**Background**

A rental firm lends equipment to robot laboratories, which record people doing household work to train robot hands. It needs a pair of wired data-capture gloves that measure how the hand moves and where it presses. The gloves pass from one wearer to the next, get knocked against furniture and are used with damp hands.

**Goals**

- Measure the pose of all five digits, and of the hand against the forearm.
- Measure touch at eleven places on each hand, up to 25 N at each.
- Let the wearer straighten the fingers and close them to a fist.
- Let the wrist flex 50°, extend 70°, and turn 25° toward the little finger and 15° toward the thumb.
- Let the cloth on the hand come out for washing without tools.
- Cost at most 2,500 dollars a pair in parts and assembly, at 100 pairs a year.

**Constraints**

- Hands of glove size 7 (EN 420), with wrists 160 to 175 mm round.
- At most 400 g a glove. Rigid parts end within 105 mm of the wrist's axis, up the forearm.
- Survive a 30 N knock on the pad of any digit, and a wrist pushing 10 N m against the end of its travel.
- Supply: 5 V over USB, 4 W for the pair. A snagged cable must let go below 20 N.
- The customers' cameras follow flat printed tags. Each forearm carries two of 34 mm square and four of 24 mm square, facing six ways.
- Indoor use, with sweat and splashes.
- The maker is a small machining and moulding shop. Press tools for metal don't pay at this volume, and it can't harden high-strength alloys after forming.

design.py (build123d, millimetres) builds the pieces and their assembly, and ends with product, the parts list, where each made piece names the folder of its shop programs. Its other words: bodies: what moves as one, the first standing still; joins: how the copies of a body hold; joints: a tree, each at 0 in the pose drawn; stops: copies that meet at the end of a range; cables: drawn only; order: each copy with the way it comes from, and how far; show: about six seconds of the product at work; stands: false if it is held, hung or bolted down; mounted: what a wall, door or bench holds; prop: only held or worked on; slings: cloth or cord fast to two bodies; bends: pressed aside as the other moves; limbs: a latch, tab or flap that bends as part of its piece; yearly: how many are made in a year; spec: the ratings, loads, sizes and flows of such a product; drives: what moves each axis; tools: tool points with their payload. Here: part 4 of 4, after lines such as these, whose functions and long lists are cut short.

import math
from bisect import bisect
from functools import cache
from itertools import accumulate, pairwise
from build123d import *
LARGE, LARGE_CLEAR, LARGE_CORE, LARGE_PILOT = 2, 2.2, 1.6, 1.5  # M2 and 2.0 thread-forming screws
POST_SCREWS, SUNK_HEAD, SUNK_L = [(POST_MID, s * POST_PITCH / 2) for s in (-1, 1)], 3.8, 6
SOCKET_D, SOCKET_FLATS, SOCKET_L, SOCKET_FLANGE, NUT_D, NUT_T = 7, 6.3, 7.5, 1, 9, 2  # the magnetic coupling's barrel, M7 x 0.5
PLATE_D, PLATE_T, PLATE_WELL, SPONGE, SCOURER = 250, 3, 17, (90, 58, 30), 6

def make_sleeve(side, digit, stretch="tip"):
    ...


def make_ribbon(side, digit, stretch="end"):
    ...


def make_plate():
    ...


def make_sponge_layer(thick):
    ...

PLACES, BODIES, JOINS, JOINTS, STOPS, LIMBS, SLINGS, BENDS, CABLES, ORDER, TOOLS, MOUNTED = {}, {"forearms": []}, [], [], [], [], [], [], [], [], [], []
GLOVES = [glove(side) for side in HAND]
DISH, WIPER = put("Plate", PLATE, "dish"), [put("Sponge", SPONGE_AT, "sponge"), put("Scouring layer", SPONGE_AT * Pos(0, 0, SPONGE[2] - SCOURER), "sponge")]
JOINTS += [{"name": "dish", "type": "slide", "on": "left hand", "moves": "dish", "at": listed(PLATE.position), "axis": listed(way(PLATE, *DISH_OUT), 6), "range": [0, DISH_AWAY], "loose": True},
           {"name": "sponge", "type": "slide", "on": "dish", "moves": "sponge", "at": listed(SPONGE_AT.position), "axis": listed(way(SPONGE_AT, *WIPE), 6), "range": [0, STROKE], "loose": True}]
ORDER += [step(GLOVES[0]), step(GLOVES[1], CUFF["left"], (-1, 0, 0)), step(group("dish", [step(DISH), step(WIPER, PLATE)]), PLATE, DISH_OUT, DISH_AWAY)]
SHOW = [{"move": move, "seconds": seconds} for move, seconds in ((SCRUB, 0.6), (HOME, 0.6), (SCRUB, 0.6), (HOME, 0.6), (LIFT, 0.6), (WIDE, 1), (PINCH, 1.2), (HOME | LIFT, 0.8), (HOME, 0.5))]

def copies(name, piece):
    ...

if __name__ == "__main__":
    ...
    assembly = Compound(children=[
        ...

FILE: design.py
        *copies("Left little tip sleeve", make_sleeve("left", "little")),  # Left little tip sleeve
        *copies("Left thumb root sleeve", make_sleeve("left", "thumb", "root")),  # Left thumb root sleeve
        *copies("Left index root sleeve", make_sleeve("left", "index", "root")),  # Left index root sleeve
        *copies("Left middle root sleeve", make_sleeve("left", "middle", "root")),  # Left middle root sleeve
        *copies("Left ring root sleeve", make_sleeve("left", "ring", "root")),  # Left ring root sleeve
        *copies("Left little root sleeve", make_sleeve("left", "little", "root")),  # Left little root sleeve
        *copies("Left thumb ribbon", make_ribbon("left", "thumb")),  # Left thumb ribbon
        *copies("Left index ribbon", make_ribbon("left", "index")),  # Left index ribbon
        *copies("Left index back ribbon", make_ribbon("left", "index", "back")),  # Left index back ribbon
        *copies("Left index ribbon loop", make_ribbon("left", "index", "wrist")),  # Left index ribbon loop
        *copies("Left middle ribbon", make_ribbon("left", "middle")),  # Left middle ribbon
        *copies("Left middle back ribbon", make_ribbon("left", "middle", "back")),  # Left middle back ribbon
        *copies("Left middle ribbon loop", make_ribbon("left", "middle", "wrist")),  # Left middle ribbon loop
        *copies("Left ring ribbon", make_ribbon("left", "ring")),  # Left ring ribbon
        *copies("Left ring back ribbon", make_ribbon("left", "ring", "back")),  # Left ring back ribbon
        *copies("Left ring ribbon loop", make_ribbon("left", "ring", "wrist")),  # Left ring ribbon loop
        *copies("Left little ribbon", make_ribbon("left", "little")),  # Left little ribbon
        *copies("Left little back ribbon", make_ribbon("left", "little", "back")),  # Left little back ribbon
        *copies("Left little ribbon loop", make_ribbon("left", "little", "wrist")),  # Left little ribbon loop
        *copies("Plate", make_plate()),  # Plate
        *copies("Sponge", make_sponge_layer(SPONGE[2] - SCOURER)),  # Sponge
        *copies("Scouring layer", make_sponge_layer(SCOURER)),  # Scouring layer
    ])

SOCKET_THREAD = {"male": True, "d": SOCKET_D, "pitch": 0.5, "from": [0, 0, 0], "to": [0, 0, -SOCKET_L]}

product = {
    "name": "Data-capture gloves, one pair",
    "yearly": 100,
    "pieces": {
        "Blue cuff bottom": {"folder": "cuff_bottom", "material": "ABS", "finish": "#0a84dc plastic"},
        "Blue cuff top": {"folder": "cuff_top", "material": "ABS", "finish": "#0a84dc plastic"},
        "Blue cuff cover": {"folder": "cuff_cover", "material": "PA12", "finish": "#0a84dc plastic"},
        "Grey cuff bottom": {"folder": "cuff_bottom", "material": "ABS", "finish": "#a5a3a0 plastic"},
        "Grey cuff top": {"folder": "cuff_top", "material": "ABS", "finish": "#a5a3a0 plastic"},
        "Grey cuff cover": {"folder": "cuff_cover", "material": "PA12", "finish": "#a5a3a0 plastic"},
        "Tab cap": {"folder": "tab_cap", "material": "PA12", "finish": "black plastic"},
        "Liner": {"folder": "liner", "material": "foam", "finish": "black foam"},
        "Tip liner": {"folder": "tip_liner", "material": "foam", "finish": "black foam"},
        "Thumb liner": {"folder": "thumb_liner", "material": "foam", "finish": "black foam"},
        "Large tag": {"folder": "large_tag", "material": "PET", "finish": "white plastic"},
        "Small tag": {"folder": "small_tag", "material": "PET", "finish": "white plastic"},
        "Hub board": {"folder": "hub_board", "material": "FR4", "finish": "green plastic"},
        "Wrist bracket right": {"folder": "wrist_bracket_right", "material": "aluminium 7075-T6", "finish": "black anodised aluminium"},
        "Wrist bracket left": {"folder": "wrist_bracket_left", "material": "aluminium 7075-T6", "finish": "black anodised aluminium"},
        "Wrist yoke right": {"folder": "wrist_yoke_right", "material": "aluminium 7075-T6", "finish": "black anodised aluminium"},
        "Wrist yoke left": {"folder": "wrist_yoke_left", "material": "aluminium 7075-T6", "finish": "black anodised aluminium"},
        "Second link": {"folder": "second_link", "material": "aluminium 7075-T6", "finish": "black anodised aluminium"},
        "Root block": {"folder": "root_block", "material": "aluminium 7075-T6", "finish": "black anodised aluminium"},
        "Base block": {"folder": "base_block", "material": "aluminium 7075-T6", "finish": "black anodised aluminium"},
        "Bend block": {"folder": "bend_block", "material": "aluminium 7075-T6", "finish": "black anodised aluminium"},
        "Heel block": {"folder": "heel_block", "material": "aluminium 7075-T6", "finish": "black anodised aluminium"},
        "Finger yoke": {"folder": "finger_yoke", "material": "aluminium 7075-T6", "finish": "black anodised aluminium"},
        "Opposition yoke": {"folder": "opposition_yoke", "material": "aluminium 7075-T6", "finish": "black anodised aluminium"},
        "Thumb yoke": {"folder": "thumb_yoke", "material": "aluminium 7075-T6", "finish": "black anodised aluminium"},
        "First link": {"folder": "first_link", "material": "aluminium 7075-T6", "finish": "black anodised aluminium"},
        "Long first link": {"folder": "long_first_link", "material": "aluminium 7075-T6", "finish": "black anodised aluminium"},
        "Little link": {"folder": "little_link", "material": "aluminium 7075-T6", "finish": "black anodised aluminium"},
        "Link fork": {"folder": "link_fork", "material": "aluminium 7075-T6", "finish": "black anodised aluminium"},
        "Tip lug": {"folder": "tip_lug", "material": "aluminium 7075-T6", "finish": "black anodised aluminium"},
        "Thumb link": {"folder": "thumb_link", "material": "aluminium 7075-T6", "finish": "black anodised aluminium"},
        "Thumb side link": {"folder": "thumb_side_link", "material": "aluminium 7075-T6", "finish": "aluminium"},
        "Thumb lug": {"folder": "thumb_lug", "material": "aluminium 7075-T6", "finish": "#12a5e0 anodised aluminium"},
        "Pivot pin": {"folder": "pivot_pin", "material": "stainless steel 303", "finish": "stainless steel"},
        "Tip pin": {"folder": "tip_pin", "material": "stainless steel 303", "finish": "stainless steel"},
        "Root pin": {"folder": "root_pin", "material": "stainless steel 303", "finish": "stainless steel"},
        "Gimbal pin": {"folder": "gimbal_pin", "material": "stainless steel 303", "finish": "stainless steel"},
        "Knob": {"folder": "knob", "material": "stainless steel 303", "finish": "stainless steel"},
        "Wrist pin": {"folder": "wrist_pin", "material": "stainless steel 303", "finish": "stainless steel"},
        "Swivel pin": {"folder": "swivel_pin", "material": "stainless steel 303", "finish": "stainless steel"},
        "Root bush": {"folder": "root_bush", "material": "phosphor bronze", "finish": "bronze"},
        "Wrist bush": {"folder": "wrist_bush", "material": "phosphor bronze", "finish": "bronze"},
        "Encoder lid": {"folder": "encoder_lid", "material": "PA6", "finish": "black plastic"},
        "Encoder board": {"folder": "encoder_board", "material": "FR4", "finish": "black plastic"},
        "Touch board": {"folder": "touch_board", "material": "FR4", "finish": "black plastic"},
        "Pad board": {"folder": "pad_board", "material": "FR4", "finish": "black plastic"},
        "Palm frame right": {"folder": "palm_frame_right", "material": "PA12", "finish": "black plastic"},
        "Thenar carrier right": {"folder": "thenar_carrier_right", "material": "PA12", "finish": "#a5a3a0 plastic"},
        "Thenar skin right": {"folder": "thenar_skin_right", "material": "silicone", "finish": "black rubber"},
        "Palm frame left": {"folder": "palm_frame_left", "material": "PA12", "finish": "black plastic"},
        "Thenar carrier left": {"folder": "thenar_carrier_left", "material": "PA12", "finish": "#a5a3a0 plastic"},
        "Thenar skin left": {"folder": "thenar_skin_left", "material": "silicone", "finish": "black rubber"},
        "Palm carrier right": {"folder": "palm_carrier_right", "material": "PA12", "finish": "#a5a3a0 plastic"},
        "Palm carrier left": {"folder": "palm_carrier_left", "material": "PA12", "finish": "#a5a3a0 plastic"},
        "Tip shell": {"folder": "tip_shell", "material": "PA12", "finish": "black plastic"},
        "Tip hood": {"folder": "tip_hood", "material": "PA12", "finish": "black plastic"},
        "Thumb shell": {"folder": "thumb_shell", "material": "PA12", "finish": "black plastic"},
        "Thumb hood": {"folder": "thumb_hood", "material": "PA12", "finish": "black plastic"},
        "Pad carrier": {"folder": "pad_carrier", "material": "PA12", "finish": "black plastic"},
        "Ribbon clamp": {"folder": "ribbon_clamp", "material": "PA12", "finish": "black plastic"},
        "Thumb ribbon clamp": {"folder": "thumb_ribbon_clamp", "material": "PA12", "finish": "black plastic"},
        "Blue ribbon clip": {"folder": "ribbon_clip", "material": "PA12", "finish": "#0a84dc plastic"},
        "Black ribbon clip": {"folder": "ribbon_clip", "material": "PA12", "finish": "black plastic"},
        "Tip skin": {"folder": "tip_skin", "material": "silicone", "finish": "black rubber"},
        "Thumb skin": {"folder": "thumb_skin", "material": "silicone", "finish": "black rubber"},
        "Pad skin": {"folder": "pad_skin", "material": "silicone", "finish": "black rubber"},
        "Back band": {"folder": "back_band", "material": "fabric", "finish": "black fabric"},
        "Palm strap": {"folder": "palm_strap", "material": "fabric", "finish": "black fabric"},
        "Ring strap": {"folder": "ring_strap", "material": "fabric", "finish": "black fabric"},
        "Keeper": {"folder": "keeper", "material": "fabric", "finish": "black fabric"},
        "Bush": {"bought": "flanged polymer plain bearing 2 x 3.5, cut to 2.5", "material": "acetal (POM)", "finish": "dark grey plastic"},
        "Diametral magnet": {"bought": "MAGNET 3x1"},
        "Axial magnet": {"bought": "MAGNET 2x1"},
        "Hinge pin": {"bought": "ISO2338 2x50"},
        "Screw M1.6x5": {"bought": "ISO7045 M1.6x5"},
        "Screw M2x5": {"bought": "ISO7045 M2x5"},
        "Countersunk screw M2x6": {"bought": "countersunk cross-recessed screw ISO 7046 M2 x 6", "material": "bolt steel 23MnB4", "finish": "blackened steel",
                                   "threads": [{"male": True, "d": LARGE, "pitch": 0.4, "from": [0, 0, -1.2], "to": [0, 0, -SUNK_L]}]},
        "Screw M2.5x12": {"bought": "ISO7045 M2.5x12"},
        "Forming screw 1.6x5": {"bought": "TAPPING 1.6x5"},
        "Forming screw 1.6x6": {"bought": "TAPPING 1.6x6"},
        "Forming screw 1.6x7": {"bought": "TAPPING 1.6x7"},
        "Forming screw 2x6": {"bought": "TAPPING 2x6"},
        "Forming screw 2x10": {"bought": "TAPPING 2x10"},
        "Forming screw 2x12": {"bought": "TAPPING 2x12"},
        "Socket": {"bought": "round magnetic coupling 10 N, panel half, 4 poles, 5 V 2 A", "material": "brass C360", "finish": "nickel", "grams": 3, "threads": [SOCKET_THREAD]},
        "Ring nut": {"bought": "slotted ring nut M7 x 0.5 of the magnetic coupling", "material": "brass C360", "finish": "nickel", "threads": [SOCKET_THREAD | {"male": False, "to": [0, 0, -NUT_T]}]},
        "Cable plug": {"bought": "round magnetic coupling 10 N, cable half with boot, 4 poles, on shielded USB cable", "material": "brass C360", "finish": "nickel", "grams": 3},
        "Plug boot": {"bought": "round magnetic coupling 10 N, cable half with boot, 4 poles, on shielded USB cable", "material": "TPE", "finish": "black rubber"},
        "Ribbon plug": {"bought": "keyed 8-pole plug, 1 mm pitch, overmoulded", "material": "PA6", "finish": "black plastic"},
        "Ribbon end": {"bought": "overmoulded ribbon end with flying leads", "material": "PA6", "finish": "black plastic"},
        "Right glove": {"bought": "knitted stretch glove, right hand, size 7", "material": "fabric", "finish": "black fabric"},
        "Right wrist knit": {"bought": "knitted stretch glove, right hand, size 7", "material": "fabric", "finish": "black fabric"},
        "Right thumb sleeve": {"bought": "knitted stretch glove, right hand, size 7", "material": "fabric", "finish": "black fabric"},
        "Right index sleeve": {"bought": "knitted stretch glove, right hand, size 7", "material": "fabric", "finish": "black fabric"},
        "Right index tip sleeve": {"bought": "knitted stretch glove, right hand, size 7", "material": "fabric", "finish": "black fabric"},
        "Right middle sleeve": {"bought": "knitted stretch glove, right hand, size 7", "material": "fabric", "finish": "black fabric"},
        "Right middle tip sleeve": {"bought": "knitted stretch glove, right hand, size 7", "material": "fabric", "finish": "black fabric"},
        "Right ring sleeve": {"bought": "knitted stretch glove, right hand, size 7", "material": "fabric", "finish": "black fabric"},
        "Right ring tip sleeve": {"bought": "knitted stretch glove, right hand, size 7", "material": "fabric", "finish": "black fabric"},
        "Right little sleeve": {"bought": "knitted stretch glove, right hand, size 7", "material": "fabric", "finish": "black fabric"},
        "Right little tip sleeve": {"bought": "knitted stretch glove, right hand, size 7", "material": "fabric", "finish": "black fabric"},
        "Right thumb root sleeve": {"bought": "knitted stretch glove, right hand, size 7", "material": "fabric", "finish": "black fabric"},
        "Right index root sleeve": {"bought": "knitted stretch glove, right hand, size 7", "material": "fabric", "finish": "black fabric"},
        "Right middle root sleeve": {"bought": "knitted stretch glove, right hand, size 7", "material": "fabric", "finish": "black fabric"},
        "Right ring root sleeve": {"bought": "knitted stretch glove, right hand, size 7", "material": "fabric", "finish": "black fabric"},
        "Right little root sleeve": {"bought": "knitted stretch glove, right hand, size 7", "material": "fabric", "finish": "black fabric"},
        "Right thumb ribbon": {"bought": "elastic woven ribbon cable, 8 cores, 10.5 x 1, 60% stretch, right thumb", "material": "fabric", "finish": "#333333 fabric"},
        "Right index ribbon": {"bought": "elastic woven ribbon cable, 8 cores, 10.5 x 1, 60% stretch, right index", "material": "fabric", "finish": "#333333 fabric"},
        "Right index back ribbon": {"bought": "elastic woven ribbon cable, 8 cores, 10.5 x 1, 60% stretch, right index", "material": "fabric", "finish": "#333333 fabric"},
        "Right index ribbon loop": {"bought": "elastic woven ribbon cable, 8 cores, 10.5 x 1, 60% stretch, right index", "material": "fabric", "finish": "#333333 fabric"},
        "Right middle ribbon": {"bought": "elastic woven ribbon cable, 8 cores, 10.5 x 1, 60% stretch, right middle", "material": "fabric", "finish": "#333333 fabric"},
        "Right middle back ribbon": {"bought": "elastic woven ribbon cable, 8 cores, 10.5 x 1, 60% stretch, right middle", "material": "fabric", "finish": "#333333 fabric"},
        "Right middle ribbon loop": {"bought": "elastic woven ribbon cable, 8 cores, 10.5 x 1, 60% stretch, right middle", "material": "fabric", "finish": "#333333 fabric"},
        "Right ring ribbon": {"bought": "elastic woven ribbon cable, 8 cores, 10.5 x 1, 60% stretch, right ring", "material": "fabric", "finish": "#333333 fabric"},
        "Right ring back ribbon": {"bought": "elastic woven ribbon cable, 8 cores, 10.5 x 1, 60% stretch, right ring", "material": "fabric", "finish": "#333333 fabric"},
        "Right ring ribbon loop": {"bought": "elastic woven ribbon cable, 8 cores, 10.5 x 1, 60% stretch, right ring", "material": "fabric", "finish": "#333333 fabric"},
        "Right little ribbon": {"bought": "elastic woven ribbon cable, 8 cores, 10.5 x 1, 60% stretch, right little", "material": "fabric", "finish": "#333333 fabric"},
        "Right little back ribbon": {"bought": "elastic woven ribbon cable, 8 cores, 10.5 x 1, 60% stretch, right little", "material": "fabric", "finish": "#333333 fabric"},
        "Right little ribbon loop": {"bought": "elastic woven ribbon cable, 8 cores, 10.5 x 1, 60% stretch, right little", "material": "fabric", "finish": "#333333 fabric"},
        "Left glove": {"bought": "knitted stretch glove, left hand, size 7", "material": "fabric", "finish": "black fabric"},
        "Left wrist knit": {"bought": "knitted stretch glove, left hand, size 7", "material": "fabric", "finish": "black fabric"},
        "Left thumb sleeve": {"bought": "knitted stretch glove, left hand, size 7", "material": "fabric", "finish": "black fabric"},
        "Left index sleeve": {"bought": "knitted stretch glove, left hand, size 7", "material": "fabric", "finish": "black fabric"},
        "Left index tip sleeve": {"bought": "knitted stretch glove, left hand, size 7", "material": "fabric", "finish": "black fabric"},
        "Left middle sleeve": {"bought": "knitted stretch glove, left hand, size 7", "material": "fabric", "finish": "black fabric"},
        "Left middle tip sleeve": {"bought": "knitted stretch glove, left hand, size 7", "material": "fabric", "finish": "black fabric"},
        "Left ring sleeve": {"bought": "knitted stretch glove, left hand, size 7", "material": "fabric", "finish": "black fabric"},
        "Left ring tip sleeve": {"bought": "knitted stretch glove, left hand, size 7", "material": "fabric", "finish": "black fabric"},
        "Left little sleeve": {"bought": "knitted stretch glove, left hand, size 7", "material": "fabric", "finish": "black fabric"},
        "Left little tip sleeve": {"bought": "knitted stretch glove, left hand, size 7", "material": "fabric", "finish": "black fabric"},
        "Left thumb root sleeve": {"bought": "knitted stretch glove, left hand, size 7", "material": "fabric", "finish": "black fabric"},
        "Left index root sleeve": {"bought": "knitted stretch glove, left hand, size 7", "material": "fabric", "finish": "black fabric"},
        "Left middle root sleeve": {"bought": "knitted stretch glove, left hand, size 7", "material": "fabric", "finish": "black fabric"},
        "Left ring root sleeve": {"bought": "knitted stretch glove, left hand, size 7", "material": "fabric", "finish": "black fabric"},
        "Left little root sleeve": {"bought": "knitted stretch glove, left hand, size 7", "material": "fabric", "finish": "black fabric"},
        "Left thumb ribbon": {"bought": "elastic woven ribbon cable, 8 cores, 10.5 x 1, 60% stretch, left thumb", "material": "fabric", "finish": "#333333 fabric"},
        "Left index ribbon": {"bought": "elastic woven ribbon cable, 8 cores, 10.5 x 1, 60% stretch, left index", "material": "fabric", "finish": "#333333 fabric"},
        "Left index back ribbon": {"bought": "elastic woven ribbon cable, 8 cores, 10.5 x 1, 60% stretch, left index", "material": "fabric", "finish": "#333333 fabric"},
        "Left index ribbon loop": {"bought": "elastic woven ribbon cable, 8 cores, 10.5 x 1, 60% stretch, left index", "material": "fabric", "finish": "#333333 fabric"},
        "Left middle ribbon": {"bought": "elastic woven ribbon cable, 8 cores, 10.5 x 1, 60% stretch, left middle", "material": "fabric", "finish": "#333333 fabric"},

        "Left middle back ribbon": {"bought": "elastic woven ribbon cable, 8 cores, 10.5 x 1, 60% stretch, left middle", "material": "fabric", "finish": "#333333 fabric"},
        "Left middle ribbon loop": {"bought": "elastic woven ribbon cable, 8 cores, 10.5 x 1, 60% stretch, left middle", "material": "fabric", "finish": "#333333 fabric"},
        "Left ring ribbon": {"bought": "elastic woven ribbon cable, 8 cores, 10.5 x 1, 60% stretch, left ring", "material": "fabric", "finish": "#333333 fabric"},
        "Left ring back ribbon": {"bought": "elastic woven ribbon cable, 8 cores, 10.5 x 1, 60% stretch, left ring", "material": "fabric", "finish": "#333333 fabric"},
        "Left ring ribbon loop": {"bought": "elastic woven ribbon cable, 8 cores, 10.5 x 1, 60% stretch, left ring", "material": "fabric", "finish": "#333333 fabric"},
        "Left little ribbon": {"bought": "elastic woven ribbon cable, 8 cores, 10.5 x 1, 60% stretch, left little", "material": "fabric", "finish": "#333333 fabric"},
        "Left little back ribbon": {"bought": "elastic woven ribbon cable, 8 cores, 10.5 x 1, 60% stretch, left little", "material": "fabric", "finish": "#333333 fabric"},
        "Left little ribbon loop": {"bought": "elastic woven ribbon cable, 8 cores, 10.5 x 1, 60% stretch, left little", "material": "fabric", "finish": "#333333 fabric"},
        "Plate": {"bought": "porcelain dinner plate 250", "material": "porcelain", "finish": "white plastic", "prop": True, "grams": 450},
        "Sponge": {"bought": "kitchen sponge with scouring layer 90 x 58 x 30", "material": "foam", "finish": "#e9dc62 foam", "prop": True, "grams": 4},
        "Scouring layer": {"bought": "kitchen sponge with scouring layer 90 x 58 x 30", "material": "felt", "finish": "#0b6e4a felt", "prop": True, "grams": 2},
    },
    "bodies": BODIES,
    "joins": JOINS,
    "joints": JOINTS,
    "stops": STOPS,
    "limbs": LIMBS,
    "slings": SLINGS,
    "bends": BENDS,
    # Each glove takes 5 V, 0.4 A and USB through its main cable and the socket in the cuff's tab; a 0.75 A resettable fuse guards it.
    # The hub's regulator gives the 3.3 V rail, 0.35 A, for 23 encoders (10 mA each), 6 touch boards (7 mA each), 5 pad boards (5 mA each) and its own controller.
    # Each digit's ribbon brings 3.3 V, ground, the clock and five of the hub's 27 data lines to its moulded end, where they part into two fine leads of up to seven cores.
    # A data line serves one encoder, whose board has the line's pull-up, and at most one touch or pad board, whose chips have other addresses.
    # A tip pad shares the tip encoder's line, the thenar pad the middle one's, and a ring pad, by a branch of the ribbon, the root one's.
    # The palm's two pads lie on a branch of the little finger's lead, and share the lines of its spread and root encoders; the wrist's encoders have a lead and a plug of their own under the hub.
    # Neutral-curing (alkoxy) silicone seals the lids' slots, the lamp's window, the wrist lead's tunnel and the rim of the cuff's cover
    # There is no motor, brake or fan, and so no stop button; a pull on the cable frees the glove.
    "cables": CABLES,
    "drives": [],  # the wearer's hand moves every axis
    "tools": TOOLS,
    "order": ORDER,
    "show": SHOW,
    "stands": False,
    "mounted": MOUNTED,
    "spec": {"grams": 660, "volts": 5, "watts": 4},
}
